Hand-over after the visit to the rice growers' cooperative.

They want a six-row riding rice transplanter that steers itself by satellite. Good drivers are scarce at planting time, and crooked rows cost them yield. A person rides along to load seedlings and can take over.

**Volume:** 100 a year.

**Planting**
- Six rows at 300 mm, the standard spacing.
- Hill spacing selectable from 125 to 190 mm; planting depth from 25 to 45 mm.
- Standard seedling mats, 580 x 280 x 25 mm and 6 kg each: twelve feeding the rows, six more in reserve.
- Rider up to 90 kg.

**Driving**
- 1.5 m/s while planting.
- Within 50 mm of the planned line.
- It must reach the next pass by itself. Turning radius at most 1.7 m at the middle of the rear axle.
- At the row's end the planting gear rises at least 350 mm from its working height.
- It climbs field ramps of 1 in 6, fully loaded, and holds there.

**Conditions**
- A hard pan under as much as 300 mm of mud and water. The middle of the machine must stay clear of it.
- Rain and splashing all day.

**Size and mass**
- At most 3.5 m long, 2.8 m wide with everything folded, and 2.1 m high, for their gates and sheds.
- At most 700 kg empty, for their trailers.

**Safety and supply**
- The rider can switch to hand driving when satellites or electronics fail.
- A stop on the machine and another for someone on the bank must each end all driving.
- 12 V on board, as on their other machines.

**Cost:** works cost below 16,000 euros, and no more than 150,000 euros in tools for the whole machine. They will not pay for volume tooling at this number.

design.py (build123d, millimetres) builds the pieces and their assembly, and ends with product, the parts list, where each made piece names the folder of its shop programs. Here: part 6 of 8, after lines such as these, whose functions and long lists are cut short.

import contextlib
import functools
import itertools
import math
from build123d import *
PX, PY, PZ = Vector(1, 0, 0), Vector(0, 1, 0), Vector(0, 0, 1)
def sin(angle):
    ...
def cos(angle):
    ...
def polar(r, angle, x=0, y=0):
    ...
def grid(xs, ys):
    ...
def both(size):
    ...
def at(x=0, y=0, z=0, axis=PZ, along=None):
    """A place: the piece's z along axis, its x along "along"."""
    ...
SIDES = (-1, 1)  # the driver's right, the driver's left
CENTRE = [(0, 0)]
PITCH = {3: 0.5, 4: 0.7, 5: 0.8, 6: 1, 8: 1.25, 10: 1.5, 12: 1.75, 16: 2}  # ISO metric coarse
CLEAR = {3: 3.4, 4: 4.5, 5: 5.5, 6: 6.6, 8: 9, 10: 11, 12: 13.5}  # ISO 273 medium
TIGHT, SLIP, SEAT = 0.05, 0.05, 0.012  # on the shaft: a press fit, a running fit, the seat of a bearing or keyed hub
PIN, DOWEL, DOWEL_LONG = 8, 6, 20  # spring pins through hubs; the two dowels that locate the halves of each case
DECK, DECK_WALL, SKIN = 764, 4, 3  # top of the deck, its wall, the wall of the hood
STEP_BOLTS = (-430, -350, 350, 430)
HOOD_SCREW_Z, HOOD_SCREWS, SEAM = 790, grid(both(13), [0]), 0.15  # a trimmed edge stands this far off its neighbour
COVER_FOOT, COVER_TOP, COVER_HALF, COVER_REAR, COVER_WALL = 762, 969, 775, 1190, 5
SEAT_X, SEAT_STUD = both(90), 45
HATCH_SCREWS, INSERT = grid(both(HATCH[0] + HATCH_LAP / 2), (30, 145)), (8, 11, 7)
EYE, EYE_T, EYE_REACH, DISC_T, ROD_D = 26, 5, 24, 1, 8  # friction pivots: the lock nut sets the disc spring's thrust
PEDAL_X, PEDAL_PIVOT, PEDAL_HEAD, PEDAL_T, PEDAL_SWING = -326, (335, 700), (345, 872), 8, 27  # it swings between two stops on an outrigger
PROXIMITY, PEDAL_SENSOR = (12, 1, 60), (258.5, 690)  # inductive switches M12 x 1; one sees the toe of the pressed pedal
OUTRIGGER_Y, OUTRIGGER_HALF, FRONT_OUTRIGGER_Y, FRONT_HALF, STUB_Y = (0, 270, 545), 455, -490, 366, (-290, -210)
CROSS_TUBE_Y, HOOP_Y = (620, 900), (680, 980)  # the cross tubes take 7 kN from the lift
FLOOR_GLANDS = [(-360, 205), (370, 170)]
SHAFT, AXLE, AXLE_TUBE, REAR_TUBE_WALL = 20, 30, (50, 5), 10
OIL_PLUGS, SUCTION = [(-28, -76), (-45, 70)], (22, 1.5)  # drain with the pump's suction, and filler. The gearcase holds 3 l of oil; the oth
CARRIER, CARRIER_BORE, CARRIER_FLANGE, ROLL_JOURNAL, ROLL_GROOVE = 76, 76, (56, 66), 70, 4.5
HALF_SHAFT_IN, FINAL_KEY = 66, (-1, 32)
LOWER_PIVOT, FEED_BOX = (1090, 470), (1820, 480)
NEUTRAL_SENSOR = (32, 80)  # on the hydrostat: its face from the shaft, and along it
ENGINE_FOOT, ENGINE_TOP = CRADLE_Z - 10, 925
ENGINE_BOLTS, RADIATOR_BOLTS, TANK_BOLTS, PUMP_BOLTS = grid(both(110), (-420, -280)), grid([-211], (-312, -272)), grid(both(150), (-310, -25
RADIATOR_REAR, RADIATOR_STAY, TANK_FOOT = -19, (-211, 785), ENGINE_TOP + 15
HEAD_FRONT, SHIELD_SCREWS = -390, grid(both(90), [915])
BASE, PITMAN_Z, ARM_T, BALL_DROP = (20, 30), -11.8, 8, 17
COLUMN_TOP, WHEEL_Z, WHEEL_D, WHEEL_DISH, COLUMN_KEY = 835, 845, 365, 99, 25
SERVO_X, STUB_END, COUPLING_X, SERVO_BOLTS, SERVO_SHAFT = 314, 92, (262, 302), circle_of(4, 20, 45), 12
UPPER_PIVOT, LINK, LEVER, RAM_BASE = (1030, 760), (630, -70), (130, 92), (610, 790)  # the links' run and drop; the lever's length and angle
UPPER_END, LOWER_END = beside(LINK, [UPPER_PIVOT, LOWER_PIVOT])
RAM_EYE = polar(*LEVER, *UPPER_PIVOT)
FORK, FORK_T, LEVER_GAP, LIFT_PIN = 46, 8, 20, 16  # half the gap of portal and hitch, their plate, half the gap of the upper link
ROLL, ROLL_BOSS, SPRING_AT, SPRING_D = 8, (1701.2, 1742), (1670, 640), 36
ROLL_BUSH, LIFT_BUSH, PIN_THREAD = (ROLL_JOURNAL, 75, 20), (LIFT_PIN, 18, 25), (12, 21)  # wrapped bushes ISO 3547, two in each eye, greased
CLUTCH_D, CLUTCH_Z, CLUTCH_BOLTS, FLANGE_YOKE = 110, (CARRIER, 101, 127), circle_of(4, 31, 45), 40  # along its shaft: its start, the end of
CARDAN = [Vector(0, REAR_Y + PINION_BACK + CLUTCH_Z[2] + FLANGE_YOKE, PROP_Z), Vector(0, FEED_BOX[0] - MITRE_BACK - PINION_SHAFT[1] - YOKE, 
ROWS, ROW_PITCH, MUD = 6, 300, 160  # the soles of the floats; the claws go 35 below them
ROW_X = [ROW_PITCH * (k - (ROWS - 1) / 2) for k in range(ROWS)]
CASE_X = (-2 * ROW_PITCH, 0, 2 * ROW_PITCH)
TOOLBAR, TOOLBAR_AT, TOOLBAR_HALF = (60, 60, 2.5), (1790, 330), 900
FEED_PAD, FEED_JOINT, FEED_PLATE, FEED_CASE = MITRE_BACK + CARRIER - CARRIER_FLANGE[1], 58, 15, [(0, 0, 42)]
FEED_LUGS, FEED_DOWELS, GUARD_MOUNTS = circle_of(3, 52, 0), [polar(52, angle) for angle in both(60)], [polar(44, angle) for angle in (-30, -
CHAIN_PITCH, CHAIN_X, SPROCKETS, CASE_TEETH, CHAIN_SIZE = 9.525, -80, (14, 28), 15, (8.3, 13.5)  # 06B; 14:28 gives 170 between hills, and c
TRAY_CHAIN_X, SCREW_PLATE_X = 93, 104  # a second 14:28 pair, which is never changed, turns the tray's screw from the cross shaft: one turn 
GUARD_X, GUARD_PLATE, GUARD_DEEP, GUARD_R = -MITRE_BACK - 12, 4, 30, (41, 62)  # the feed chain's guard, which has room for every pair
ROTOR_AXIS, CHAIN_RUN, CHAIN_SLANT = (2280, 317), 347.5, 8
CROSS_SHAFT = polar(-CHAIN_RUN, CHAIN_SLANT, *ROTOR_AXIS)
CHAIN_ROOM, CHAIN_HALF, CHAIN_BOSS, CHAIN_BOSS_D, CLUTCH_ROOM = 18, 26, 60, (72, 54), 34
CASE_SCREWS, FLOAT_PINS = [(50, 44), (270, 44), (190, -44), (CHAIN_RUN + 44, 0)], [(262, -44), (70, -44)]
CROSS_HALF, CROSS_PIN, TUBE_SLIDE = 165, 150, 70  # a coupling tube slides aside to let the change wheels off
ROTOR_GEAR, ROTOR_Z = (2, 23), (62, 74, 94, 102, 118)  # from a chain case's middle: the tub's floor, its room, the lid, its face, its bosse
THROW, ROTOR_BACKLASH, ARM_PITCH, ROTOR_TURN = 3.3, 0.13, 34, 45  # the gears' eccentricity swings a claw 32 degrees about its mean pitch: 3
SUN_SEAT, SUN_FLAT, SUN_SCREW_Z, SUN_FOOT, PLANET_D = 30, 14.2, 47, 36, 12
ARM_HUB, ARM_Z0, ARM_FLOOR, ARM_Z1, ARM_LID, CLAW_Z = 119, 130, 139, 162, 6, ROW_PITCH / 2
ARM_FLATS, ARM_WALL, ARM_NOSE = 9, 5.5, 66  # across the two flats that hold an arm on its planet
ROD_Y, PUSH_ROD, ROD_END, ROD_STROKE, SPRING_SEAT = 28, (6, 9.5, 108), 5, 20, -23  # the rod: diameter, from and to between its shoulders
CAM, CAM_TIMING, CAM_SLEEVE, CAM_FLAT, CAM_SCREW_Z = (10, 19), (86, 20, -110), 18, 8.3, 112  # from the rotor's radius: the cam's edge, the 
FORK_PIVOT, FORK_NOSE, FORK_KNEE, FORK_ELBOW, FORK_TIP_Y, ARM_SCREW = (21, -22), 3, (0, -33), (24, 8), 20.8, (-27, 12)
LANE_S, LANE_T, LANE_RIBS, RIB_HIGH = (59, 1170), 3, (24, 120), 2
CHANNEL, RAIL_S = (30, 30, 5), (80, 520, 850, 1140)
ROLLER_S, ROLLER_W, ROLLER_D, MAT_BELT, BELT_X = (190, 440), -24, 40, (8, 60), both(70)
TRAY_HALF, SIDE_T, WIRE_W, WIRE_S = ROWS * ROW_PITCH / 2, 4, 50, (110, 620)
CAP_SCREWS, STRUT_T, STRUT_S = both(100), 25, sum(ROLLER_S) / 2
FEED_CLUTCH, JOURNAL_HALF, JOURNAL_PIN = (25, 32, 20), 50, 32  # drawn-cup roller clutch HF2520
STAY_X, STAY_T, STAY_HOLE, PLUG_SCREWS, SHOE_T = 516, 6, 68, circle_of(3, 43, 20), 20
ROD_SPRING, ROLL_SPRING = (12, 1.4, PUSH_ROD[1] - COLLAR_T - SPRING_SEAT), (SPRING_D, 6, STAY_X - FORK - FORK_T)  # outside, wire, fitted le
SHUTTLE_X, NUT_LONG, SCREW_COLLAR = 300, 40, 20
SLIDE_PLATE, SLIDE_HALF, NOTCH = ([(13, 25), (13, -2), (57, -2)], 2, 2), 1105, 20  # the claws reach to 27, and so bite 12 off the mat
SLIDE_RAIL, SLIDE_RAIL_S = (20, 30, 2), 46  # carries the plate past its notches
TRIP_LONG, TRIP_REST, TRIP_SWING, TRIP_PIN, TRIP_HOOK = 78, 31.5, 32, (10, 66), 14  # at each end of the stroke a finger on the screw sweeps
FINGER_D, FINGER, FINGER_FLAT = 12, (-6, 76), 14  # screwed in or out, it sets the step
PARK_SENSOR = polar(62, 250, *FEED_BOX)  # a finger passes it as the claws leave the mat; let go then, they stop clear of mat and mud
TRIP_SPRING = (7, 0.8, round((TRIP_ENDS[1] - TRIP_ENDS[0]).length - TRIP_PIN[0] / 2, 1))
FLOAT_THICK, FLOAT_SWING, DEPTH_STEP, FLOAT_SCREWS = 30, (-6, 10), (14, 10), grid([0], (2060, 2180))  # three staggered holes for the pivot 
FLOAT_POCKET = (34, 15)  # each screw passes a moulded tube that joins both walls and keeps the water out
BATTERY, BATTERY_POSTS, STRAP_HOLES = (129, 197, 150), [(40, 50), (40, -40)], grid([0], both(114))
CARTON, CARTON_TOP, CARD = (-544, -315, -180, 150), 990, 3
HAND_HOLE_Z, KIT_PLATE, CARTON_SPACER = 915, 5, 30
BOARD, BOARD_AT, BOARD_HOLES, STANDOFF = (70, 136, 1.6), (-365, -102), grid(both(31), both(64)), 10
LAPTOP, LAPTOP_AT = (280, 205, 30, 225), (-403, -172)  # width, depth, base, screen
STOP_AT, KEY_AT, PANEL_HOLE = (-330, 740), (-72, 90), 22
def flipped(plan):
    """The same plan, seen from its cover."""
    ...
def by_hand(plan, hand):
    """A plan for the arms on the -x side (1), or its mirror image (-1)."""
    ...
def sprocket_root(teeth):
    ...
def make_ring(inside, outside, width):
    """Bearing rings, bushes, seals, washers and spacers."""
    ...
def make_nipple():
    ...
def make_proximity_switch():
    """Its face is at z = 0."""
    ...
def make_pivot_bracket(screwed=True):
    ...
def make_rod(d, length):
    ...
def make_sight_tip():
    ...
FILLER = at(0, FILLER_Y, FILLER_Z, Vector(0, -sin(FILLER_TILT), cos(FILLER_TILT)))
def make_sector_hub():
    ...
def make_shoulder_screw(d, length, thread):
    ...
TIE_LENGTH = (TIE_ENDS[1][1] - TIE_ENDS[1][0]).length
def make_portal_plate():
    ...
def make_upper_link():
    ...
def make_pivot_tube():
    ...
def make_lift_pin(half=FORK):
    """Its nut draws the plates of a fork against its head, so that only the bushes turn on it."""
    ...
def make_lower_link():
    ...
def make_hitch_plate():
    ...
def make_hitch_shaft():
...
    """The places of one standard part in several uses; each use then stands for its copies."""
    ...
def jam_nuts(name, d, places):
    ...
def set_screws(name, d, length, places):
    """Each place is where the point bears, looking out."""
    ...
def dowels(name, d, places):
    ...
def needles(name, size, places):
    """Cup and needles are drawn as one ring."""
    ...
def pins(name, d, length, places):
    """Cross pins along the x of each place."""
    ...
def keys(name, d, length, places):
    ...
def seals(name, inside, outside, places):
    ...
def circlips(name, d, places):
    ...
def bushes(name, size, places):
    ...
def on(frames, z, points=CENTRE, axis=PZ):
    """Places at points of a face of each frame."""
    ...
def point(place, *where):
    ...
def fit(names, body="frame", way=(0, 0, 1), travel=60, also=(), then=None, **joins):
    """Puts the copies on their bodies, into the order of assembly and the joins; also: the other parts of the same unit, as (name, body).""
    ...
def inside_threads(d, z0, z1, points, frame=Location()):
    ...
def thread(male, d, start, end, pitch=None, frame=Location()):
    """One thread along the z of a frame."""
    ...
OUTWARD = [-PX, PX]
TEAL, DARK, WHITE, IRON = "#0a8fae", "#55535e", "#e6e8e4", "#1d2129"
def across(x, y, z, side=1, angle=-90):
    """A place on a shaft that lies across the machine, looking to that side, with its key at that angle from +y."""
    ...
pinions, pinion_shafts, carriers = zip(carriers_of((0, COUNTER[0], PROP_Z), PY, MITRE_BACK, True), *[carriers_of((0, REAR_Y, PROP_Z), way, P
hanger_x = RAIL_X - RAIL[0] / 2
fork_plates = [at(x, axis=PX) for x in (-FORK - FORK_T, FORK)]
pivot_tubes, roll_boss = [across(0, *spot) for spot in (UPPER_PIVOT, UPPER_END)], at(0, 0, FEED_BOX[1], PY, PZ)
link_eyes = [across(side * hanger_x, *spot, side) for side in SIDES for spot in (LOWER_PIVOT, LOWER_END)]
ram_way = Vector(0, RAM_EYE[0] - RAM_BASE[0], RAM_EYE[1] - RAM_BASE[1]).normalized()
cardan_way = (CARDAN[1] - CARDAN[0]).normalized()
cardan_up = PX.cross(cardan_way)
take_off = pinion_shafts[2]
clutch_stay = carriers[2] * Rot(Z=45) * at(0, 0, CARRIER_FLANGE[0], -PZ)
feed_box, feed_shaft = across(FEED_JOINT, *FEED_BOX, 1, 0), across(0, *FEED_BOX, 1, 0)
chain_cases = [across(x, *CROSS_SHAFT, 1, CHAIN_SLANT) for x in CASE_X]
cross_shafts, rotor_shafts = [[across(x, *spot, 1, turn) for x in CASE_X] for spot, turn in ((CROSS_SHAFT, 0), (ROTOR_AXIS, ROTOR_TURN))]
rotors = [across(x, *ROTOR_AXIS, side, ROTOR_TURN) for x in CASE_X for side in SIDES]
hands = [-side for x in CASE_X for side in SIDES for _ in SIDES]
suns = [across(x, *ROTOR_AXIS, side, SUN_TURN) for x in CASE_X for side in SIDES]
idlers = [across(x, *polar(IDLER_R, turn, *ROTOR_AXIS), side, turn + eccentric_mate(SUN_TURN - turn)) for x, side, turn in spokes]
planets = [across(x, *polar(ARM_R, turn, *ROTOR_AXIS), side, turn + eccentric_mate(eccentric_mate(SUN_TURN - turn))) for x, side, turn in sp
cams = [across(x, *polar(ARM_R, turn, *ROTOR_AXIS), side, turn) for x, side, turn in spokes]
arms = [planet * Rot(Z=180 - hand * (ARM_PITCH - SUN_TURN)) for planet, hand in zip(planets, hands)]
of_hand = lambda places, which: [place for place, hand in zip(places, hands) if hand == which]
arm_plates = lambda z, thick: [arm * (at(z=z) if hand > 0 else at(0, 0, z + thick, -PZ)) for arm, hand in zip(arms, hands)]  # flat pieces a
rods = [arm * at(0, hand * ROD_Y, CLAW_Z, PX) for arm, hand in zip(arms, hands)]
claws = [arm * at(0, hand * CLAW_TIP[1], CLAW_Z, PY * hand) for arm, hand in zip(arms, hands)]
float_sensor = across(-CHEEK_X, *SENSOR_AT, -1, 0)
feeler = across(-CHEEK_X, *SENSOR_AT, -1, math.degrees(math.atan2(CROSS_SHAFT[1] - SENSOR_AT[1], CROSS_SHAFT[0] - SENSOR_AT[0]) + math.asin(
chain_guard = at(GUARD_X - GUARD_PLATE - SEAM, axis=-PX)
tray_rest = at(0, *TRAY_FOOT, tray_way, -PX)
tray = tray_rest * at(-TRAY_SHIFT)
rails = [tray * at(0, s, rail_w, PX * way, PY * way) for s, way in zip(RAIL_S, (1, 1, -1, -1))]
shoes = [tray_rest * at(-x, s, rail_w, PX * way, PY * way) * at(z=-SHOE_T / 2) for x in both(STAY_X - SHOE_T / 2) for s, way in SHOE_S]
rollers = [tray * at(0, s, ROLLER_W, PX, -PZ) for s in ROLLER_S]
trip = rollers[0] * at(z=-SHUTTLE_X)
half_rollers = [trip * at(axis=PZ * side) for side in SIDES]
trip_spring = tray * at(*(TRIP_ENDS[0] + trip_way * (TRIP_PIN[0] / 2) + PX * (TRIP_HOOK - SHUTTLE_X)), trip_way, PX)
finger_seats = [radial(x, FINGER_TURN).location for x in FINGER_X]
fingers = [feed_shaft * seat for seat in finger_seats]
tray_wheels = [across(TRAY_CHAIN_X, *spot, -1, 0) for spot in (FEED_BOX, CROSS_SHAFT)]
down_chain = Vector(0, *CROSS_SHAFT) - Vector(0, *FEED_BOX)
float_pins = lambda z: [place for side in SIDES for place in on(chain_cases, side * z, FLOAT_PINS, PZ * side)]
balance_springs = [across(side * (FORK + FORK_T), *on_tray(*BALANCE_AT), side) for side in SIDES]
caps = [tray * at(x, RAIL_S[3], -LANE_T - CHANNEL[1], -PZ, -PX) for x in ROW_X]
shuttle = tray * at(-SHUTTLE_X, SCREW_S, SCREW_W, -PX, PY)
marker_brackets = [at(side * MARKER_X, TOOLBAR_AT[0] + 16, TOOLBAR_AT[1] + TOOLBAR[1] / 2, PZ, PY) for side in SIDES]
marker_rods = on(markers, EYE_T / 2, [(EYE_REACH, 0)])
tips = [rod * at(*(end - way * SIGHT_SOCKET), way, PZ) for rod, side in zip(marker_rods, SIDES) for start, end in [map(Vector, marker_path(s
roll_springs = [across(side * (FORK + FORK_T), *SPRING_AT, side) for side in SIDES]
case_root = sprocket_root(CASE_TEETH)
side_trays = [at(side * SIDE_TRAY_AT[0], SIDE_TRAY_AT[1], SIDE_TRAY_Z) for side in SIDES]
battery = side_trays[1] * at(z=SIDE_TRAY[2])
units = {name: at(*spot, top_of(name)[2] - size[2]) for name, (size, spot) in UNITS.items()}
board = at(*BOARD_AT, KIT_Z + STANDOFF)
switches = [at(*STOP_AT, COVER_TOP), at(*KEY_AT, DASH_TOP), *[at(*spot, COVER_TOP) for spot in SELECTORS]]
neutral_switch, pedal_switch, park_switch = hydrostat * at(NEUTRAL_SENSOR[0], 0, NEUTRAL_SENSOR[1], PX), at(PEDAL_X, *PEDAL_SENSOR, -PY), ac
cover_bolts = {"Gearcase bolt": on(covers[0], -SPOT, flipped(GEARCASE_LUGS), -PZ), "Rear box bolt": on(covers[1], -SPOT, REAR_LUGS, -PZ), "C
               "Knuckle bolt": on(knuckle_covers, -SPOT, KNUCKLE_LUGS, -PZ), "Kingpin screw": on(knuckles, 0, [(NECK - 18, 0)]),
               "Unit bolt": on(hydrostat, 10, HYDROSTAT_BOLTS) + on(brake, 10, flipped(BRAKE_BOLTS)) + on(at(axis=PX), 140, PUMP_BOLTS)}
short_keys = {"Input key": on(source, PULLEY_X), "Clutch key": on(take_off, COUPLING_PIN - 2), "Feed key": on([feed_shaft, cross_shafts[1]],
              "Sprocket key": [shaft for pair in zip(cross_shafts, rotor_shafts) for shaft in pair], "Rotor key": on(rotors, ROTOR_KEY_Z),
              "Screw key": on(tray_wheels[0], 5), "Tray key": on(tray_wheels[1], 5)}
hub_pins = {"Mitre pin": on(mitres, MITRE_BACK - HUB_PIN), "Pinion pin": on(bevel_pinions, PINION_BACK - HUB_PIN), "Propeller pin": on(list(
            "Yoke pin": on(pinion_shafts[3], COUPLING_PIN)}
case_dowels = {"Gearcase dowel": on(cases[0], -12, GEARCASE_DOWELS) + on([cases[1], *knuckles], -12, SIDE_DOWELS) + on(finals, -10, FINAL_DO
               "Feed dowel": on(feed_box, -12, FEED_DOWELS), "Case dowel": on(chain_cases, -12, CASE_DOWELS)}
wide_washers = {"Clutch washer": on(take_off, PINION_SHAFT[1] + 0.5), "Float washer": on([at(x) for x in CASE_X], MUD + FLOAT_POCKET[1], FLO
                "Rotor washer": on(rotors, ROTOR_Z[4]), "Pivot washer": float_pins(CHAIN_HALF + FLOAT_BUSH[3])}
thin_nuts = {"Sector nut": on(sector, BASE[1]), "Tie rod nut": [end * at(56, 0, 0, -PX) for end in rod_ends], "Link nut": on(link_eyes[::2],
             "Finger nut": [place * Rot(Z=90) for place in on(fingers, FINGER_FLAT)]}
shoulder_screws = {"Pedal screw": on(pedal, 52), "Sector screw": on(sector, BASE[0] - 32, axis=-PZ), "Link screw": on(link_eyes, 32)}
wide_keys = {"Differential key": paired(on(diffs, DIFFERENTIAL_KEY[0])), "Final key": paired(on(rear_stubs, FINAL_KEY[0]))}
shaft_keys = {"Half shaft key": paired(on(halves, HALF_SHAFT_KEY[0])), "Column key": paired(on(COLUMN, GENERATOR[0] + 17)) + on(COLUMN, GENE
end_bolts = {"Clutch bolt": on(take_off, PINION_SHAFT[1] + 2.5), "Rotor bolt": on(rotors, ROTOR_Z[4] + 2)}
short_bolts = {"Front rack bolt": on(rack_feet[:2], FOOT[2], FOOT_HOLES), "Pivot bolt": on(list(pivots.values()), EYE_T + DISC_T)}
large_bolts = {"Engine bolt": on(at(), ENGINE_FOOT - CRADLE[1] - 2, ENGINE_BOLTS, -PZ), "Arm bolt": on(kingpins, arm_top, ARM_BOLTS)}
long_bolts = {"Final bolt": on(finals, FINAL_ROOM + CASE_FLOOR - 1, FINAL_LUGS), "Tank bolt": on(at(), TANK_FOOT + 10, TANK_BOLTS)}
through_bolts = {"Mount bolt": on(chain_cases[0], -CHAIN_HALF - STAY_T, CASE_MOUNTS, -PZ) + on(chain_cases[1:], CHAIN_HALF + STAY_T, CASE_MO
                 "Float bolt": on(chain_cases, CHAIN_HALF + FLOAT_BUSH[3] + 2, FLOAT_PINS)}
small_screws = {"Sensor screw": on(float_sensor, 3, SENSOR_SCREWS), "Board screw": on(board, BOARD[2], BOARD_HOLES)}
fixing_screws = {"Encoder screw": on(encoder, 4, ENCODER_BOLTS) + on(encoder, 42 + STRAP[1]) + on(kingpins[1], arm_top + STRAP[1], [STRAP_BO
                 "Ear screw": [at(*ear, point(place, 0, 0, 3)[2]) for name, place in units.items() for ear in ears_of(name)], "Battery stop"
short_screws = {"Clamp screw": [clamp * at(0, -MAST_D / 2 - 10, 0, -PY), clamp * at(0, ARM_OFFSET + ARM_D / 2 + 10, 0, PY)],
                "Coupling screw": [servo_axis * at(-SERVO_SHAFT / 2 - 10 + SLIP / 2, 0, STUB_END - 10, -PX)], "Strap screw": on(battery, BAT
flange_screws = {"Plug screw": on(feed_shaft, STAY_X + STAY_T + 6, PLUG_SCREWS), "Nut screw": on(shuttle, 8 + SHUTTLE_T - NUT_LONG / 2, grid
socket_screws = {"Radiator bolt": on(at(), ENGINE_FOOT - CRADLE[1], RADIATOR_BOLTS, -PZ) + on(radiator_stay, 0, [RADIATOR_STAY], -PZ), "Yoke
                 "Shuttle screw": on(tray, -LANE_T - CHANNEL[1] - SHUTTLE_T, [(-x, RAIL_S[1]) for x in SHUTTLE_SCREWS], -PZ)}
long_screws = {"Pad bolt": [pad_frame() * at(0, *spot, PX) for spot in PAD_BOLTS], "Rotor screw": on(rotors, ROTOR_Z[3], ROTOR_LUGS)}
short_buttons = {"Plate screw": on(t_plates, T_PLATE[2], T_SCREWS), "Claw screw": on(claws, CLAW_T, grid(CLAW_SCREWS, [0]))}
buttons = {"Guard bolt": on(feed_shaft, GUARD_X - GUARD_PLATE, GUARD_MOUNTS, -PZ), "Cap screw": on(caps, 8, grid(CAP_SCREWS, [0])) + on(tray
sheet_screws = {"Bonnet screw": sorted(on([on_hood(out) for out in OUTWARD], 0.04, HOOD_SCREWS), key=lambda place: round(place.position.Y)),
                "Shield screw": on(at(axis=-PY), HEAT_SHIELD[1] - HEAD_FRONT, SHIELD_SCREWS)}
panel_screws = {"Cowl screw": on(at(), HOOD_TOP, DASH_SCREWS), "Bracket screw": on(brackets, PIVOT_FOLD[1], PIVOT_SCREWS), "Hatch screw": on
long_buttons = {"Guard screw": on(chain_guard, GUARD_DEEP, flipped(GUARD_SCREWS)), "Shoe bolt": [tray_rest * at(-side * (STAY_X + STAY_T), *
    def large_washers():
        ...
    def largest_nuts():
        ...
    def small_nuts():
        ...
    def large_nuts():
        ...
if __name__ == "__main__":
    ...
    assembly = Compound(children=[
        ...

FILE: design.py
        *copies("Portal plate", make_portal_plate(), fork_plates),  # Portal plate
        *copies("Upper link", make_upper_link(), [at(x, axis=PX) for x in (-LEVER_GAP - FORK_T, LEVER_GAP)]),  # Upper link
        *copies("Pivot tube", make_pivot_tube(), pivot_tubes),  # Pivot tube
        *bushes("Lift bush", LIFT_BUSH, [tube * at(0, 0, side * (FORK - 0.3 - LIFT_BUSH[2]), PZ * side) for tube in pivot_tubes for side in SIDES]),  # Lift bush
        *copies("Lower link", make_lower_link(), [at(x - FORK_T / 2, axis=PX) for x in both(hanger_x + 16)]),  # Lower link
        *copies("Link eye", make_sector_hub(), on(link_eyes, 32 - BASE[0])),  # Link eye
        *copies("Hitch plate", make_hitch_plate(), fork_plates),  # Hitch plate
        *copies("Hitch shaft", make_hitch_shaft(), [across(0, *LOWER_END)]),  # Hitch shaft
        *copies("Roll boss", make_roll_boss(), [roll_boss]),  # Roll boss
        *bushes("Roll bush", ROLL_BUSH, [roll_boss * at(0, 0, y - side * (ROLL_BUSH[2] + 0.1), PZ * side) for y, side in zip(ROLL_BOSS, SIDES)]),  # Roll bush
        *copies("Grease nipple", make_nipple(), on(pivot_tubes, 0, [(18, 0)], PX) + on(roll_boss, sum(ROLL_BOSS) / 2, [(FORK, 0)], PX)),  # Grease nipple
        *circlips("Roll circlip", ROLL_JOURNAL, on(carriers[3], ROLL_GROOVE)),  # Roll circlip
        *copies("Lift pin", make_lift_pin(), [across(FORK + FORK_T, *spot) for spot in (RAM_BASE, UPPER_PIVOT, UPPER_END)]),  # Lift pin
        *copies("Ram pin", make_lift_pin(LEVER_GAP), [across(LEVER_GAP + FORK_T, *RAM_EYE)]),  # Ram pin
        *copies("Ram barrel", make_ram_barrel(), [at(0, *RAM_BASE, ram_way)]),  # Ram barrel
        *copies("Ram rod", make_ram_rod(), [at(0, *RAM_EYE, ram_way)]),  # Ram rod
        *copies("Clutch", make_clutch(), [take_off]),  # Clutch
        *copies("Clutch coil", make_clutch_coil(), on(clutch_stay, CARRIER_FLANGE[0] - CARRIER)),  # Clutch coil
        *copies("Clutch stay", make_clutch_stay(), [clutch_stay]),  # Clutch stay
        *copies("Flange yoke", make_flange_yoke(), [at(*CARDAN[0], -PY)]),  # Flange yoke
        *copies("End yoke", make_end_yoke(), [at(*CARDAN[1], PY)]),  # End yoke
        *copies("Cross", make_cross(), [at(*spot, cardan_way) for spot in CARDAN]),  # Cross
        *copies("Cardan tube", make_cardan_half(True), [at(*CARDAN[0], cardan_way, cardan_up)]),  # Cardan tube
        *copies("Cardan bar", make_cardan_half(False), [at(*CARDAN[1], -cardan_way, cardan_up)]),  # Cardan bar
        *copies("Toolbar", make_toolbar(), [at(-TOOLBAR_HALF, *TOOLBAR_AT, PX)]),  # Toolbar
        *copies("Toolbar cap", make_toolbar_cap(), [across(side * TOOLBAR_HALF, *TOOLBAR_AT, side) for side in SIDES]),  # Toolbar cap
        *copies("Guard loop", make_guard_loop(), [at(side * (TOOLBAR_HALF + 4), *TOOLBAR_AT, PZ * side, PX * side) for side in SIDES]),  # Guard loop
        *copies("Roll stop", make_roll_stop(), [at(0, 0, TOOLBAR_AT[1] + 12, -PZ, -PX), at(z=TOOLBAR_AT[1] + 20)]),  # Roll stop
        *copies("Feed plate", make_feed_plate(), [at(FEED_JOINT, axis=PX)]),  # Feed plate
        *copies("Screw plate", make_feed_plate(True), [at(SCREW_PLATE_X, axis=PX)]),  # Screw plate
        *copies("Chain hood", make_chain_hood(), [at(FEED_JOINT + FEED_PLATE, *FEED_BOX, down_chain.normalized(), PX.cross(down_chain).normalized())]),  # Chain hood
        *copies("Guard plate", make_guard_plate(), [at(GUARD_X - GUARD_PLATE, axis=PX)]),  # Guard plate
        *copies("Case bracket", make_case_bracket(), [at(x + dx, axis=PX) for x in CASE_X for dx in (-CHAIN_HALF - STAY_T, CHAIN_HALF)]),  # Case bracket
        *copies("Stay", make_stay(), [at(x, axis=PX) for x in (-STAY_X - STAY_T, STAY_X)]),  # Stay
        *copies("Slide plate", make_slide_plate(), [tray_rest * at(along=PY)]),  # Slide plate
        *copies("Slide rail", make_slide_rail(), [tray_rest * at(-SLIDE_HALF, SLIDE_RAIL_S, -SLIDE_PLATE[1] - SLIDE_RAIL[1] / 2, PX)]),  # Slide rail
        *copies("Feed box", make_feed_box(), [feed_box]),  # Feed box
        *screws("Feed box bolt", "ISO4762", 8, 30, on(feed_box, FEED_PLATE, FEED_LUGS)),  # Feed box bolt
        *copies("Feed shaft", make_feed_shaft(), [feed_shaft]),  # Feed shaft
        *copies("Reversing screw", make_reversing_screw(), [feed_shaft]),  # Reversing screw
        *copies("Trip finger", make_trip_finger(), fingers),  # Trip finger
        *copies("Shuttle nut", make_shuttle_nut(), [shuttle]),  # Shuttle nut
        *copies("Stay plug", make_stay_plug(), [feed_shaft]),  # Stay plug
        *copies("Feed sprocket", make_sprocket(SPROCKETS[0], -7, 18), on(feed_shaft, CHAIN_X) + tray_wheels[:1]),  # Feed sprocket
        *copies("Large sprocket", make_sprocket(SPROCKETS[1], -7, 18), on(cross_shafts[1], CHAIN_X) + tray_wheels[1:]),  # Large sprocket
        *copies("Feed chain", make_chain([(*spot, sprocket_root(teeth)) for spot, teeth in zip((FEED_BOX, CROSS_SHAFT), SPROCKETS)]), [at(x, axis=PX) for x in (CHAIN_X, TRAY_CHAIN_X)]),  # Feed chain
        *copies("Chain guard", make_chain_guard(), [chain_guard]),  # Chain guard
        *standard("Guard spacer", "spacer sleeve 6.4 x 10 x 27, zinc steel", make_ring(6.4, 10, GUARD_DEEP - SKIN + SEAM), on(chain_guard, -SEAM, flipped(GUARD_SCREWS))),  # Guard spacer
        *copies("Right chain case", make_chain_case(), chain_cases),  # Right chain case
        *copies("Left chain case", make_chain_case(-1), on(chain_cases, 0, axis=-PZ)),  # Left chain case
        *copies("Cross shaft", make_cross_shaft(), cross_shafts),  # Cross shaft
        *copies("Rotor shaft", make_rotor_shaft(), rotor_shafts),  # Rotor shaft
        *copies("Safety clutch", make_safety_clutch(), cross_shafts),  # Safety clutch
        *copies("Case sprocket", make_sprocket(CASE_TEETH, -CHAIN_ROOM, CHAIN_ROOM), rotor_shafts),  # Case sprocket
        *copies("Case chain", make_chain([(0, 0, case_root), (CHAIN_RUN, 0, case_root)]), chain_cases),  # Case chain
        *seals("Case seal", SHAFT, 30, [shaft * at(0, 0, side * (CHAIN_BOSS - 1), -PZ * side) for shaft in cross_shafts for side in SIDES]),  # Case seal
        *screws("Case bolt", "ISO4762", 8, 65, on(chain_cases, CHAIN_HALF, CASE_SCREWS)),  # Case bolt
        *copies("Coupling tube", make_coupling_tube(), [cross_shafts[1] * at(axis=PZ * side) for side in SIDES]),  # Coupling tube
        *pins("Coupling pin", PIN, 26, on(cross_shafts[:2], CROSS_PIN) + on(cross_shafts[1:], -CROSS_PIN)),  # Coupling pin
        *copies("Float", make_float(), [at(x) for x in CASE_X]),  # Float
        *copies("Float bracket", make_float_bracket(), [at(x + dx, axis=PX) for x in CASE_X for dx in (-CHEEK_X, CHEEK_X - CHEEK_T)]),  # Float bracket
        *copies("Float foot", make_float_foot(), [at(x, 0, FLOAT_TOP) for x in CASE_X]),  # Float foot
        *screws("Float screw", "ISO7380", 8, 30, on([at(x) for x in CASE_X], MUD + FLOAT_POCKET[1] - 2, FLOAT_SCREWS, -PZ)),  # Float screw
        *copies("Float sensor", make_float_sensor(), [float_sensor]),  # Float sensor
        *copies("Feeler", make_feeler(), [feeler]),  # Feeler
        *copies("Float bush", make_float_bush(), float_pins(CHAIN_HALF)),  # Float bush
        *seals("Rotor seal", 30, 40, on(rotors, ROTOR_Z[0] + 7.5, axis=-PZ)),  # Rotor seal
        *seals("Arm seal", CAM_SLEEVE, 30, on(arms, ARM_HUB + 7.5, axis=-PZ)),  # Arm seal
        *needles("Planet bearing", "HK1210", on(cams, ROTOR_Z[0] + 2) + on(cams, ROTOR_Z[2] + 0.5)),  # Planet bearing
        *needles("Idler bearing", "HK1015", on(idlers, ROTOR_Z[1] + 2.5)),  # Idler bearing
        *needles("Arm bearing", "HK1812", on(arms, ARM_FLOOR - 12)),  # Arm bearing
        *copies("Rotor tub", make_rotor_tub(), on(rotors, ROTOR_Z[2])),  # Rotor tub
        *copies("Rotor lid", make_rotor_lid(), on(rotors, ROTOR_Z[2], axis=-PZ)),  # Rotor lid
        *copies("Sun", make_sun(), suns),  # Sun
        *set_screws("Sun screw", 6, 12, [sun * at(-SUN_FLAT, 0, SUN_SCREW_Z, -PX) for sun in suns]),  # Sun screw
        *copies("Rotor sleeve", make_rotor_sleeve(), rotors),  # Rotor sleeve
        *copies("Idler", make_idler(), on(idlers, 0, [(THROW, 0)])),  # Idler
        *standard("Idler pin", "dowel pin ISO 8734 10 x 35, hardened", make_rod(10, 35), on(idlers, ROTOR_Z[0] + 2.5)),  # Idler pin
        *copies("Planet", make_planet(), planets),  # Planet
        *copies("Cam", make_cam(), of_hand(cams, 1)),  # Cam
        *copies("Left cam", make_cam(-1), of_hand(cams, -1)),  # Left cam
        *set_screws("Cam screw", 5, 8, [cam * at(CAM_FLAT, 0, CAM_SCREW_Z, PX) for cam in cams]),  # Cam screw
        *copies("Right arm", make_arm(), on(of_hand(arms, 1), ARM_Z1)),  # Right arm
        *copies("Left arm", make_arm(-1), on(of_hand(arms, -1), ARM_Z1)),  # Left arm
        *copies("Arm lid", make_arm_lid(), arm_plates(ARM_Z1, ARM_LID)),  # Arm lid
        *screws("Lid screw", "ISO4762", 5, 16, [arm * at(*by_hand([ARM_SCREW], hand)[0], ARM_Z1 + ARM_LID) for arm, hand in zip(arms, hands)]),  # Lid screw
        *screws("Fork screw", "ISO4762", 5, 30, [arm * at(*by_hand([FORK_PIVOT], hand)[0], ARM_Z1 + ARM_LID) for arm, hand in zip(arms, hands)]),  # Fork screw
        *copies("Fork", make_fork(), arm_plates(CLAW_Z, 0)),  # Fork
        *copies("Fork bush", make_fork_bush(), [arm * at(*by_hand([FORK_PIVOT], hand)[0]) for arm, hand in zip(arms, hands)]),  # Fork bush
        *copies("Push rod", make_push_rod(), rods),  # Push rod
        *standard("Rod bush", "sintered bronze bush 6 x 9 x 16", make_ring(PUSH_ROD[0], 9 + TIGHT / 2, 16), on(rods, ARM_NOSE - 20), "sintered bronze", "bronze", 6.6),  # Rod bush
        *standard("Rod wiper", "rod wiper with two lips 6 x 12 x 4, polyurethane", make_ring(PUSH_ROD[0] - SLIP, 12 + TIGHT, 4), on(rods, ARM_NOSE - 4), "polyurethane", "black rubber", 1.2),  # Rod wiper
        *copies("Pusher", make_pusher(), [arm * at(0, hand * ROD_Y, CLAW_Z) * at(PUSH_ROD[2], 0, 0, PX, PZ * -hand) for arm, hand in zip(arms, hands)]),  # Pusher
        *copies("Rod collar", make_rod_collar(), rods),  # Rod collar
        *copies("Rod spring", make_spring(*ROD_SPRING), on(rods, SPRING_SEAT)),  # Rod spring
        *copies("Claw", make_claw(), claws),  # Claw
        *copies("Tray rail", make_tray_rail([TRIP_HOOK - SHUTTLE_X], 4), rails[::2]),  # Tray rail
        *copies("Shuttle rail", make_tray_rail([-x for x in SHUTTLE_SCREWS], CLEAR[6]), rails[1:2]),  # Shuttle rail
        *copies("Top rail", make_tray_rail([x + dx for x in ROW_X for dx in CAP_SCREWS], 5), rails[3:]),  # Top rail
        *copies("Tray side", make_tray_side(), [tray * at(x, axis=PX) for x in (-TRAY_HALF - SIDE_T, TRAY_HALF)]),  # Tray side
        *copies("Lane", make_lane(), [tray * at(x, 0, -LANE_T) for x in ROW_X]),  # Lane
        *screws("Lane screw", "ISO7380", 5, 8, on(tray, 0, grid(ROW_X, RAIL_S))),  # Lane screw
        *copies("Lane cap", make_lane_cap(), caps),  # Lane cap
        *copies("Shoe", make_shoe(), shoes),  # Shoe
        *copies("Shuttle arm", make_shuttle_arm(), [tray]),  # Shuttle arm
        *copies("Shuttle gusset", make_shuttle_gusset(), [tray * at(-ARM_X0, RAIL_S[1] - 17 - SHUTTLE_T * sin(GUSSET_SLANT), -LANE_T - CHANNEL[1] - SHUTTLE_T, Vector(0, sin(GUSSET_SLANT), -cos(GUSSET_SLANT)), PX)]),  # Shuttle gusset
        *copies("Roller", make_roller(), rollers[1:]),  # Roller
        *copies("Half roller", make_half_roller(), half_rollers[:1]),  # Half roller
        *copies("Long roller", make_long_roller(), half_rollers[1:]),  # Long roller
        *copies("Roller bush", make_roller_bush(), half_rollers),  # Roller bush
        *copies("Clutch journal", make_clutch_journal(), [trip]),  # Clutch journal
        *copies("Roller plug", make_roller_plug(), [roller * at(0, 0, side * TRAY_HALF, PZ * side) for roller in rollers for side in SIDES]),  # Roller plug
        *copies("Mat belt", make_mat_belt(), [tray * at(x + dx, axis=PX) for x in ROW_X for dx in BELT_X]),  # Mat belt
        *standard("Feed clutch", "drawn-cup roller clutch HF2520, 25 x 32 x 20", make_ring(FEED_CLUTCH[0] - SEAT, FEED_CLUTCH[1] + TIGHT / 2, FEED_CLUTCH[2]), on(trip, -FEED_CLUTCH[2] / 2), density=4.8),  # Feed clutch
        *copies("Trip hub", make_trip_hub(), [trip]),  # Trip hub
        *copies("Trip lever", make_trip_lever(), [trip]),  # Trip lever
        *copies("Trip pin", make_trip_pin(), on(trip, 0, [polar(TRIP_LONG, TRIP_REST)])),  # Trip pin
        *copies("Trip spring", make_spring(*TRIP_SPRING), [trip_spring]),  # Trip spring
        *copies("Roller strut", make_roller_strut(), [tray * at(x - STRUT_T / 2, axis=PX) for x in ROW_X]),  # Roller strut
        *pins("Roller pin", 4, ROLLER_D, [roller * at(z=z) for roller in rollers for z in both(TRAY_HALF - 10)] + on(half_rollers, JOURNAL_PIN)),  # Roller pin
        *copies("Wire bar", make_rod(ROD_D, 2 * (TRAY_HALF + SIDE_T)), [tray * at(-TRAY_HALF - SIDE_T, s, WIRE_W, PX) for s in WIRE_S]),  # Wire bar
        *copies("Mat wire", make_mat_wire(), [tray * at(x, 0, WIRE_W - ROD_D / 2 - 2.48) for x in ROW_X]),  # Mat wire
        *copies("Roll spring", make_spring(*ROLL_SPRING), roll_springs),  # Roll spring
        *copies("Right balance spring", make_spring(*balance_spring(-1)), balance_springs[:1]),  # Right balance spring
        *copies("Left balance spring", make_spring(*balance_spring(1)), balance_springs[1:]),  # Left balance spring
        *copies("Marker bracket", make_pivot_bracket(False), marker_brackets),  # Marker bracket
        *copies("Right row marker", make_marker_rod(-1), marker_rods[:1]),  # Right row marker
        *copies("Left row marker", make_marker_rod(), marker_rods[1:]),  # Left row marker
        *copies("Marker tip", make_sight_tip(), tips),  # Marker tip
        *copies("Side tray", make_side_tray(), side_trays),  # Side tray
        *copies("Battery", make_battery(), [battery]),  # Battery
        *copies("Terminal boot", make_terminal_boot(), on(battery, BATTERY[2], BATTERY_POSTS[:1])),  # Terminal boot
        *copies("Battery strap", make_battery_strap(), [battery * at(along=PY)]),  # Battery strap
        *copies("Valve", make_unit("Valve"), [units["Valve"]]),  # Valve
        *copies("Fuse box", make_unit("Fuse box"), [units["Fuse box"]]),  # Fuse box
        *copies("Main relay", make_unit("Main relay"), [units["Main relay"], units["Start relay"]]),  # Main relay
        *copies("Carton", make_carton(), [at()]),  # Carton
        *copies("Carton flaps", make_carton_flaps(), [at()]),  # Carton flaps
        *standard("Carton spacer", "mudguard washer 8.4 x 30 x 3, zinc steel", make_ring(8.4, CARTON_SPACER, CARD), on(at(), DECK, grid(STEP_BOLTS[:2], OUTRIGGER_Y[:1]))),  # Carton spacer
        *copies("Kit plate", make_kit_plate(), [at(z=DECK + CARD)]),  # Kit plate
        *copies("Receiver", make_unit("Receiver"), [units["Receiver"]]),  # Receiver
        *copies("Converter", make_unit("Converter"), [units["Converter"]]),  # Converter
        *copies("Relay", make_unit("Relay"), [units["Relay"], units["Second relay"], units["Hand relay"]]),  # Relay
        *copies("Driver", make_unit("Driver"), [units["Driver"]]),  # Driver
        *copies("Radio stop", make_unit("Radio stop"), [units["Radio stop"]]),  # Radio stop
        *copies("Standoff", make_standoff(), on(board, -STANDOFF, BOARD_HOLES)),  # Standoff
        *copies("Controller board", make_board(), [board]),  # Controller board
        *copies("Laptop", make_laptop(), [at(*LAPTOP_AT, CARTON_TOP)]),  # Laptop
        *copies("Stop button", make_panel_switch(), switches[:1]),  # Stop button
        *copies("Stop head", make_stop_head(), switches[:1]),  # Stop head
        *copies("Key switch", make_panel_switch(True), switches[1:2]),  # Key switch
        *copies("Selector switch", make_panel_switch(True, 8), switches[2:]),  # Selector switch
        *copies("Proximity switch", make_proximity_switch(), [neutral_switch, pedal_switch, park_switch]),  # Proximity switch
        *copies("Switch nut", make_ring(PANEL_HOLE, 29, 6), [place * at(0, 0, -wall, -PZ) for place, wall in zip(switches, (COVER_WALL, SKIN, COVER_WALL, COVER_WALL))]),  # Switch nut
        *copies("Grommet", make_grommet(), on(at(), DECK, FLOOR_GLANDS)),  # Grommet
        *screws("Cover bolt", "ISO4762", 8, 25, uses("Cover bolt", cover_bolts)),  # Cover bolt
        *copies("Shoulder screw", make_shoulder_screw(16, 32, 12), uses("Shoulder screw", shoulder_screws)),  # Shoulder screw
        *screws("End bolt", "ISO4017", 8, 16, uses("End bolt", end_bolts)),  # End bolt
        *screws("Short bolt", "ISO4017", 8, 20, uses("Short bolt", short_bolts)),  # Short bolt
        *screws("Large bolt", "ISO4017", 10, 25, uses("Large bolt", large_bolts)),  # Large bolt
        *screws("Long bolt", "ISO4762", 8, 40, uses("Long bolt", long_bolts)),  # Long bolt
        *screws("Through bolt", "ISO4762", 8, 80, uses("Through bolt", through_bolts)),  # Through bolt
        *screws("Small screw", "ISO4762", 3, 6, uses("Small screw", small_screws)),  # Small screw
        *screws("Fixing screw", "ISO4762", 4, 8, uses("Fixing screw", fixing_screws)),  # Fixing screw
        *screws("Short screw", "ISO4762", 5, 10, uses("Short screw", short_screws)),  # Short screw
        *screws("Flange screw", "ISO4762", 6, 12, uses("Flange screw", flange_screws)),  # Flange screw
        *screws("Socket screw", "ISO4762", 6, 16, uses("Socket screw", socket_screws)),  # Socket screw
        *screws("Long screw", "ISO4762", 6, 20, uses("Long screw", long_screws)),  # Long screw
        *screws("Short button screw", "ISO7380", 5, 10, uses("Short button screw", short_buttons)),  # Short button screw
        *screws("Button screw", "ISO7380", 5, 16, uses("Button screw", buttons)),  # Button screw
        *screws("Sheet screw", "ISO7380", 6, 10, uses("Sheet screw", sheet_screws)),  # Sheet screw

        *screws("Panel screw", "ISO7380", 6, 16, uses("Panel screw", panel_screws)),  # Panel screw
        *screws("Long button screw", "ISO7380", 6, 35, uses("Long button screw", long_buttons)),  # Long button screw
        *keys("Wide key", AXLE, FINAL_KEY[1], uses("Wide key", wide_keys)),  # Wide key
        *keys("Shaft key", SHAFT, COLUMN_KEY, uses("Shaft key", shaft_keys)),  # Shaft key
        *keys("Short key", SHAFT, 20, uses("Short key", short_keys)),  # Short key
        *pins("Hub pin", PIN, 32, uses("Hub pin", hub_pins)),  # Hub pin
        *dowels("Dowel", DOWEL, uses("Dowel", case_dowels)),  # Dowel
        *standard("Wide washer", "washer ISO 7093 8.4 x 24 x 2, zinc steel", make_ring(8.4, 24, 2), uses("Wide washer", wide_washers)),  # Wide washer
        *standard("Large washer", "washer ISO 7093 13 x 37 x 3, zinc steel", make_ring(13, 37, 3), uses("Large washer", large_washers())),  # Large washer
        *jam_nuts("Thin nut", 12, uses("Thin nut", thin_nuts)),  # Thin nut
        *nuts("Large lock nut", 12, uses("Large lock nut", largest_nuts())),  # Large lock nut
        *nuts("Small lock nut", 6, uses("Small lock nut", small_nuts())),  # Small lock nut
        *nuts("Lock nut", 8, uses("Lock nut", large_nuts())),  # Lock nut
    ])

    STEEL, STRONG_STEEL, ALUMINIUM = "mild steel S235", "structural steel S355", "aluminium 6061-T6"
    made("ABS", WHITE + " plastic", "Bumper", "Floor", "Rear cover", "Hatch")
    bought("Hatch insert", "headed insert M6 for plastics, knurled, pressed in hot from behind", "brass", "brass", 2.5, threads=[thread(False, 6, 0, -INSERT[2])])
    made("ABS", TEAL + " plastic", "Bonnet")
    made("ABS", DARK + " plastic", "Cowl", "Dash", "Rear bonnet")
    made("PA12", "#eef1f6 plastic", "Right lamp shell", "Left lamp shell")
    made("PP", TEAL + " plastic", "Shelf", "Step")
    made("ASA", "#e5372b plastic", "Sight tip")
    made(STRONG_STEEL, WHITE + " paint", "Step frame", "Step bearer")
    made(STEEL, WHITE + " paint", "Step loop", "Right handrail", "Left handrail", "Cross rail")
    made(STEEL, IRON + " paint", "Right rack", "Left rack", "Foot", "Pivot bracket", "Eye", "Lever eye", "Marker eye", "Sight rod", "Side marker", "Lever rod")
    made(STEEL, IRON + " paint", "Marker lug", "Pedal boss", "Pedal", "Pedal pad", "Parking latch")
    made(STEEL, IRON + " paint", "Cable stop", threads=[thread(False, PROXIMITY[0], 0, PEDAL_T, PROXIMITY[1], at(PEDAL_X, PEDAL_SENSOR[1]))])
    made(STEEL, IRON + " paint", "Latch bracket", folder="marker_bracket")
    made(STEEL, IRON + " paint", "Pedal eye", folder="sector_hub")
    made("spring steel", "steel", "Pedal spring")
    made("aluminium 6063-T6", "aluminium", "Crossbar")
    made("aluminium 6063-T6", "aluminium", "Long hanger")
    made("aluminium 6063-T6", "aluminium", "Short hanger", threads=inside_threads(8, 0, 20, CENTRE))
    bought("Joining plate", "T joining plate for slotted profile, 90 x 92 x 4", "aluminium", "aluminium", 48)
    bought("Slot nut", "slot nut M5 for an 8 mm slot", "steel", "zinc steel", 7, threads=inside_threads(5, -0.5, -7, CENTRE))
    made(ALUMINIUM, "aluminium", "Antenna post", "Mast", "Camera arm")
    made(ALUMINIUM, "black paint", "Sensor plate", "Mast clamp")
    bought("Headlamp", "round headlamp insert 96 mm, 12 V 25 W", "glass", "chrome", 220)
    bought("Seat", "tractor pan seat, foam on a steel shell", "steel", "#45434f plastic", 5200, threads=[{**stud, "male": True} for stud in inside_threads(8, 0, -SEAT_STUD, grid(SEAT_X, HOOP_Y))])
    bought("Lever knob", "lever grip for 14 mm rod", "PVC", "black plastic", 60)
    bought("Antenna", "GNSS survey antenna, 143 mm, 5/8-11 mount, TNC socket", "PC", "#e9ebe6 plastic", 400, threads=[{"male": False, "d": 15.875, "pitch": 2.309, "from": [0, 0, 0], "to": [0, 0, 18]}])
    bought("Camera", "USB field camera 5 V, 50 mm case with M6 stud", "aluminium", "black paint", 160, threads=[{"male": True, "d": 6, "pitch": 1, "from": [0, 0, 0], "to": [0, 0, 10]}])

    made(STRONG_STEEL, IRON + " paint", "Outrigger")
    made(STEEL, IRON + " paint", "Rail", "Front outrigger", "Stub", "Floor stub", "Rail sleeve", "Cross tube", "Post", "Hoop", "Sill", "Cradle", "Hood tab", "Radiator stay", "Idler bracket")
    made(STEEL, "#4a443b paint", "Guard")
    made("aluminium 5052-H32", "aluminium", "Heat shield")

    CASTING, GEAR_STEEL, SHAFT_STEEL = "aluminium A356", "case-hardening steel 16MnCr5", "steel C45"
    made(CASTING, "#6b675f paint", "Gearcase", "Gearcase cover")
    made("ductile iron", "#6b675f paint", "Inner final case", "Outer final case", "Rear box", "Rear box cover", "Knuckle", "Knuckle cover")
    made(GEAR_STEEL, "steel", "Ring gear", "Counter shaft", "First wheel", "First pinion", "Final pinion", "Final wheel", "Steering pinion", "Sector")
    made("alloy steel 42CrMo4", "steel", "Mitre gear", "Bevel pinion", "Crown wheel", "Front stub axle", "Rear stub axle", "Pinion shaft")
    made(SHAFT_STEEL, "steel", "Kingpin shaft", "Front half shaft", "Rear half shaft", "PTO shaft", "Pinion stub", "Servo shaft", "Servo coupling")
    made(SHAFT_STEEL, "steel", "Tie rod", threads=[{"male": True, "d": 12, "pitch": PITCH[12], "from": [0, 0, a], "to": [0, 0, b]} for a, b in ((31, 59), (TIE_LENGTH - 31, TIE_LENGTH - 59))])
    made(SHAFT_STEEL, "steel", "Steering shaft")
    made(SHAFT_STEEL, "blackened steel", "Carrier")
    made(STRONG_STEEL, IRON + " paint", "Rear axle tube", "Wheel hub")
    made("phosphor bronze", "bronze", "Kingpin bush")
    made(STEEL, IRON + " paint", "Axle flange", "Front axle tube", "Front hanger", "Rear hanger", "Head", "Head plate", "Kingpin sleeve", "Front spider", "Rear spider", "Front rim", "Rear rim",
         "Steering base", "Lock stop", "Column tube", "Column stay", "Column flange", "Sector hub", "Pitman arm", "Steering arm", "Gear cage", "Upper column", "Dash plate", "Servo bracket", "Encoder strap")
    made(STEEL, "#7d858a paint", "Stand foot", "Stand leg")
    made(STEEL, WHITE + " paint", "Stand brace")
    PIECES["Engine washer"] = {"bought": "ISO7089 M10"}
    bought("Differential", "lockable bevel differential, 30 mm journals, 20 mm keyed side gears", "steel", "steel", 3200)
    bought("Propeller shaft", "double-jointed propeller shaft with slip spline, 300 Nm, 20 mm pinned bores, 475 between crosses", "steel", "blackened steel", 2600)
    bought("Drain plug", "suction adapter M22 x 1.5 for 16 mm hose, with strainer and bonded seal", "steel", "zinc steel", 65, threads=[{"male": True, "d": SUCTION[0], "pitch": SUCTION[1], "from": [0, 0, 0], "to": [0, 0, -16]}])
    bought("Filler plug", "breather plug M12 with bonded seal", "steel", "zinc steel", 30, threads=[{"male": True, "d": 12, "pitch": PITCH[12], "from": [0, 0, 0], "to": [0, 0, -14.5]}])
    bought("Head plug", "square tube plug 100 x 100 x 4", "LDPE", "black plastic", 40)
    bought("Front tyre", "solid paddy tyre 650 x 78, vulcanised onto the tube rim", "rubber NR", "black rubber", 5200)
    bought("Rear tyre", "solid paddy tyre 900 x 50 with paddles, vulcanised onto the tube rim", "rubber NR", "black rubber", 7600)
    for name, finish, grams in (("Hydrostat", "#6b675f paint", 6200), ("Hydrostat output", "steel", 130), ("Hydrostat input", "steel", 195)):
        bought(name, "hydrostatic gearbox 16 cc, in line, with charge pump and filter, swash plate with neutral detent and unloading valve by cable", "aluminium", finish, grams)
    PIECES["Hydrostat"]["threads"] = [thread(False, PROXIMITY[0], NEUTRAL_SENSOR[0], 52, PROXIMITY[1], at(z=NEUTRAL_SENSOR[1], axis=PX))]
    for name, grams in (("Brake", 950), ("Brake discs", 980)):  # 2330 Nm at the wheels
        bought(name, "wet multi-disc brake 140 Nm, worked by cable", "steel", "steel", grams)
    bought("Engine", "petrol motor, water-cooled twin 460 cc, 8.5 kW at 3600 rpm, 12 V starter and alternator, pump drive, silencer with lagged tail pipe", "aluminium", "#7a7d80 paint", 52000, threads=[*inside_threads(10, ENGINE_FOOT, ENGINE_FOOT + 22, ENGINE_BOLTS), *inside_threads(8, ENGINE_TOP, ENGINE_TOP - 17, TANK_BOLTS), *inside_threads(8, 130, 113, PUMP_BOLTS, at(axis=PX)), *inside_threads(6, -HEAD_FRONT, -HEAD_FRONT - 12, SHIELD_SCREWS, at(axis=-PY))])
    bought("Crankshaft", PIECES["Engine"]["bought"], "steel", "steel", 285)
    bought("Engine pulley", "V-belt pulley SPA 106, bore 25, keyway and set screw", "cast iron", "blackened steel", 1100)
    bought("Input pulley", "V-belt pulley SPA 106, bore 20, keyway and set screw", "cast iron", "blackened steel", 1100)
    bought("V-belt", "V-belt XPA 1250", "rubber CR", "black rubber", 140)
    for name, grams in (("Belt idler", 260), ("Idler sleeve", 85)):
        bought(name, "flat idler pulley 80 x 20 on a sealed ball bearing, with spacer sleeve for an M10 bolt", "steel", "zinc steel", grams)
    bought("Radiator", "aluminium radiator 306 x 275 with a 2.5 kW oil cooler, filled", "aluminium", "black paint", 4100, threads=inside_threads(6, ENGINE_FOOT, ENGINE_FOOT + 14, RADIATOR_BOLTS) + inside_threads(6, -RADIATOR_REAR, 14 - RADIATOR_REAR, [RADIATOR_STAY], at(axis=-PY)))
    bought("Pump", "hydraulic gear pump 4 cc, 200 bar, with a relief valve at its outlet set to 170 bar", "aluminium", "aluminium", 1600)
    bought("Fuel tank", "pressed steel petrol tank 7 l with tap, gauge and drained spill tray", "steel", "black paint", 2500, threads=[{"male": True, "d": 60, "pitch": 3, "from": point(FILLER, 0, 0, -3), "to": point(FILLER, 0, 0, -19)}])
    bought("Filler cap", "vented filler cap M60 x 3", "PA6", "#3c3a44 plastic", 110, threads=[{"male": False, "d": 60, "pitch": 3, "from": [0, 0, -18], "to": [0, 0, -3]}])
    bought("Shoulder screw", "shoulder screw ISO 7379 16 x 32, M12", "steel", "blackened steel", 100, threads=[{"male": True, "d": 12, "pitch": PITCH[12], "from": [0, 0, -32], "to": [0, 0, -50]}])
    bought("Rod end", "rod end M12 female, ISO 12240-4 K", "steel", "zinc steel", 85, threads=inside_threads(12, 50, 28, CENTRE, at(axis=PX)))
    bought("Rod end ball", PIECES["Rod end"]["bought"], "steel", "steel", 25)
    for name, grams in (("Torque generator", 2600), ("Generator rotor", 400)):
        bought(name, "hydraulic steering torque generator 80 Nm", "cast iron", "black paint", grams)
    bought("Servo wheel", "bevel gear module 2.5, 32 teeth, bore 20", "steel", "steel", 520)
    bought("Servo pinion", "bevel gear module 2.5, 16 teeth, bore 12", "steel", "steel", 140)
    bought("Servo", "DC servo motor 24 V 200 W with encoder and planetary gearbox 91:1", "steel", "black paint", 2100, threads=inside_threads(5, 0, 10, SERVO_BOLTS))
    bought("Servo output", PIECES["Servo"]["bought"], "steel", "steel", 44)
    bought("Steering wheel", "three-spoke steering wheel 365 mm, keyed bore 20", "PP", "black plastic", 1300)
    bought("Encoder", "absolute encoder 360 degrees, 5 V, IP67", "aluminium", "black paint", 110)
    bought("Encoder shaft", PIECES["Encoder"]["bought"], "steel", "steel", 15, threads=inside_threads(4, 42, 32, CENTRE))

    made(STEEL, IRON + " paint", "Portal plate", "Upper link", "Pivot tube", "Lower link", "Hitch plate", "Hitch shaft", "Roll boss", "Clutch stay")
    made(STEEL, IRON + " paint", "Link eye", folder="sector_hub")
    for name, half in (("Lift pin", FORK), ("Ram pin", LEVER_GAP)):
        made("alloy steel 42CrMo4", "blackened steel", name, threads=[thread(True, PIN_THREAD[0], -2 * (half + FORK_T) - 3, -2 * (half + FORK_T) - PIN_THREAD[1] + 0.1)])
    bought("Grease nipple", "grease nipple DIN 71412 A, M6 x 1", "steel", "zinc steel", 3, threads=[thread(True, 6, 0, -5)])
    for name, grams in (("Ram barrel", 2800), ("Ram rod", 1900)):
        bought(name, "hydraulic cylinder 50/30 x 125, cross-tube eyes with greased bushes for 16 mm pins, 180 bar", "steel", "black paint" if "barrel" in name else "chrome", grams)
    for name, grams in (("Flange yoke", 330), ("End yoke", 260), ("Cross", 90), ("Cardan tube", 950), ("Cardan bar", 1100)):
        bought(name, "telescopic cardan shaft, 75 mm flange and 20 mm pinned bore, 360 to 445 between crosses", "steel", "blackened steel", grams)
    bought("Clutch", "electromagnetic multi-disc clutch 12 V 30 W, 40 Nm, with a spring-applied brake on its output and a freewheel that overruns backward, bore 20", "steel", "blackened steel", 1500, threads=inside_threads(6, CLUTCH_Z[2], CLUTCH_Z[2] - 12, CLUTCH_BOLTS))
    bought("Clutch coil", PIECES["Clutch"]["bought"], "steel", "zinc steel", 1000)

    made(STEEL, IRON + " paint", "Toolbar", "Toolbar cap", "Roll stop", "Feed plate", "Screw plate", "Chain hood", "Case bracket", "Coupling tube", "Float bracket", "Float foot", "Shuttle arm", "Shuttle gusset", "Trip lever", "Trip hub", "Guard plate", "Right row marker", "Left row marker")
    made(STEEL, IRON + " paint", "Stay", threads=[thread(False, PROXIMITY[0], 0, STAY_T, PROXIMITY[1], at(*PARK_SENSOR))])
    made(SHAFT_STEEL, "steel", "Trip finger", threads=[thread(True, FINGER_D, FINGER[0], FINGER_FLAT + 14)])
    made(STRONG_STEEL, "steel", "Trip pin")
    made("stainless steel 303", "stainless steel", "Float bush")
    made(STEEL, "#a9aca8 paint", "Guard loop")
    made(STEEL, IRON + " paint", "Marker bracket")
    made("ASA", "#e5372b plastic", "Marker tip", folder="sight_tip")
    made("stainless steel 304", "stainless steel", "Slide plate", "Slide rail", "Roller", "Half roller", "Long roller", "Roller bush", "Pusher", "Arm lid")
    made("stainless steel 420", "stainless steel", "Claw", "Push rod")
    made("stainless steel 304", "stainless steel", "Trip spring")
    made(CASTING, "aluminium", "Feed box", "Right chain case", "Left chain case", "Rotor tub", "Rotor lid", "Right arm", "Left arm")
    made(SHAFT_STEEL, "steel", "Feed shaft", "Cross shaft", "Rotor shaft", "Rotor sleeve", "Fork", "Rod collar")
    made(GEAR_STEEL, "steel", "Sun", "Idler", "Planet", "Cam", "Left cam", "Clutch journal")
    made("phosphor bronze", "bronze", "Fork bush")
    made("spring steel", "steel", "Rod spring", "Roll spring", "Right balance spring", "Left balance spring")
    made("acetal (POM)", "white plastic", "Shoe", "Roller plug", "Roller strut")
    made("ABS", "black plastic", "Chain guard")
    made(ALUMINIUM, "aluminium", "Wire bar", "Mat wire", "Stay plug")
    made("HDPE", "#4a443b plastic", "Float")
    made("ABS", "#cfc6ac plastic", "Lane")
    made("PP", TEAL + " plastic", "Lane cap")
    made("aluminium 6063-T6", "aluminium", "Tray rail", "Shuttle rail", "Top rail")
    made("aluminium 5052-H32", TEAL + " paint", "Tray side")
    bought("Reversing screw", "self-reversing lead screw 24 x 14, stroke 280, ends machined", "steel", "steel", 1650, threads=[thread(False, FINGER_D, FINGER_FLAT, -FINGER_FLAT, frame=seat) for seat in finger_seats])
    bought("Shuttle nut", PIECES["Reversing screw"]["bought"], "steel", "steel", 330, threads=inside_threads(6, 8 - NUT_LONG / 2, -NUT_LONG / 2, grid(both(26), [0])))
    for name, teeth, grams in (("Feed sprocket", SPROCKETS[0], 120), ("Large sprocket", SPROCKETS[1], 320), ("Case sprocket", CASE_TEETH, 170)):
        bought(name, f"hubbed chain wheel for 06B chain, {teeth} teeth, finished bore 20 with keyway and set screw", "steel", "blackened steel", grams)
    bought("Feed chain", "roller chain 06B-1, simplex, 72 pitches", "steel", "blackened steel", 280)
    bought("Case chain", "roller chain 06B-1, simplex, 88 pitches", "steel", "blackened steel", 345)
    bought("Safety clutch", "ball-detent torque limiter set to 20 Nm, one engaging position, with chain wheel 06B of 15 teeth, bore 20 with keyway", "steel", "blackened steel", 620)
    for name, material, finish, grams in (("Float sensor", "PA6", "black plastic", 30), ("Feeler", "stainless steel", "stainless steel", 28)):
        bought(name, "lever angle sensor 12 V, CAN, IP69K, with a sprung lever", material, finish, grams)
    bought("Mat belt", "studded endless rubber belt 60 x 615", "rubber EPDM", "black rubber", 230)

    made(STEEL, IRON + " paint", "Side tray", "Battery strap")
    made("aluminium 5052-H32", "aluminium", "Kit plate")
    made("FR4", "green paint", "Controller board")
    bought("Battery", "lead-acid starter battery 12 V 32 Ah, 197 x 129 x 165", "PP", "black plastic", 9500)
    bought("Terminal boot", "insulating cover for a battery terminal", "rubber EPDM", "red plastic", 9)
    bought("Valve", "hydraulic lift valve 4/3, open centre, with lock, throttle and 150 bar relief, two 12 V 18 W solenoids", "steel", "black paint", 3400)
    bought("Fuse box", "blade fuse box, 4 ways, 12 V: 40 A, 15 A, 15 A, 10 A", "PA6", "black plastic", 80)
    bought("Carton", "corrugated carton 330 x 229 x 226 with hand holes", "card", "#7a573c paint", 330)
    bought("Carton flaps", PIECES["Carton"]["bought"], "card", "#7a573c paint", 70)
    bought("Receiver", "RTK GNSS receiver with radio modem, 9 to 36 V, 4 W", "aluminium", "#3a5fa0 paint", 520)
    bought("Converter", "DC converter 12 V to 24 V 15 A, potted", "aluminium", "aluminium", 420)
    bought("Relay", "safety relay with force-guided contacts, 12 V coil, 2 NO 30 A and 1 NC", "PA6", "black plastic", 55)
    bought("Main relay", "power relay 12 V coil, 70 A", "PA6", "black plastic", 45)
    bought("Radio stop", "fail-safe radio stop receiver 12 V, 5 A contact, with its hand transmitter", "PA6", "yellow plastic", 70)
    bought("Driver", "DC servo driver 11 to 70 V, 10 A, 20 A peak, CAN", "aluminium", "black paint", 150)
    bought("Laptop", "rainproof field laptop 12 inch, IP65, with sealed plugs, USB CAN lead and 12 V lead, 45 W", "ABS", "#0b0d14 plastic", 2200)
    bought("Standoff", "hexagon pillar M3 x 10, male and female, brass", "brass", "brass", 1.8, threads=[{"male": True, "d": 3, "pitch": PITCH[3], "from": [0, 0, 0], "to": [0, 0, -KIT_PLATE]}, *inside_threads(3, STANDOFF, STANDOFF - 7, CENTRE)])
    bush = [{"male": True, "d": PANEL_HOLE, "pitch": 1, "from": [0, 0, 0], "to": [0, 0, -14]}]
    bought("Stop button", "mushroom stop button, latching, 22 mm, 2 NC, 10 A", "PA6", "yellow plastic", 30, threads=bush)
    bought("Stop head", PIECES["Stop button"]["bought"], "PA6", "red plastic", 20)
    bought("Key switch", "ignition and light switch, 22 mm, 12 V 20 A", "zinc", "black plastic", 70, threads=bush)
    bought("Selector switch", "rotary selector switch, 22 mm, 3 poles, stops for 2 to 4 positions, 12 V 10 A", "PA6", "black plastic", 60, threads=bush)
    bought("Proximity switch", "inductive proximity switch M12 x 1, 4 mm, PNP, 10 to 30 V 200 mA, IP69K", "stainless steel", "stainless steel", 30, threads=[thread(True, PROXIMITY[0], 1, PROXIMITY[2] - 8, PROXIMITY[1])])
    bought("Switch nut", "ring nut M22 x 1", "PA6", "black plastic", 2, threads=[{"male": False, "d": PANEL_HOLE, "pitch": 1, "from": [0, 0, 0], "to": [0, 0, 6]}])
    bought("Grommet", "open grommet 40 x 34 for a 4 mm wall", "rubber", "black rubber", 6)

    # MIG welded in a jig, then painted
    fit("Rail")
    fit("Rail sleeve", weld="Rail")
    fit(["Outrigger", "Front outrigger", "Stub", "Floor stub", "Cross tube", "Post"], way=PZ, weld="Rail")
    fit("Hoop", weld="Post")
    fit("Sill", way=OUTWARD, weld="Hoop")
    fit("Cradle", way=-PZ, travel=200, weld="Rail")
    fit("Guard", weld="Cradle")
    fit(["Hood tab", "Radiator stay"], way=PZ, weld="Outrigger")

    fit("Column stay", way=-PY, weld="Outrigger")
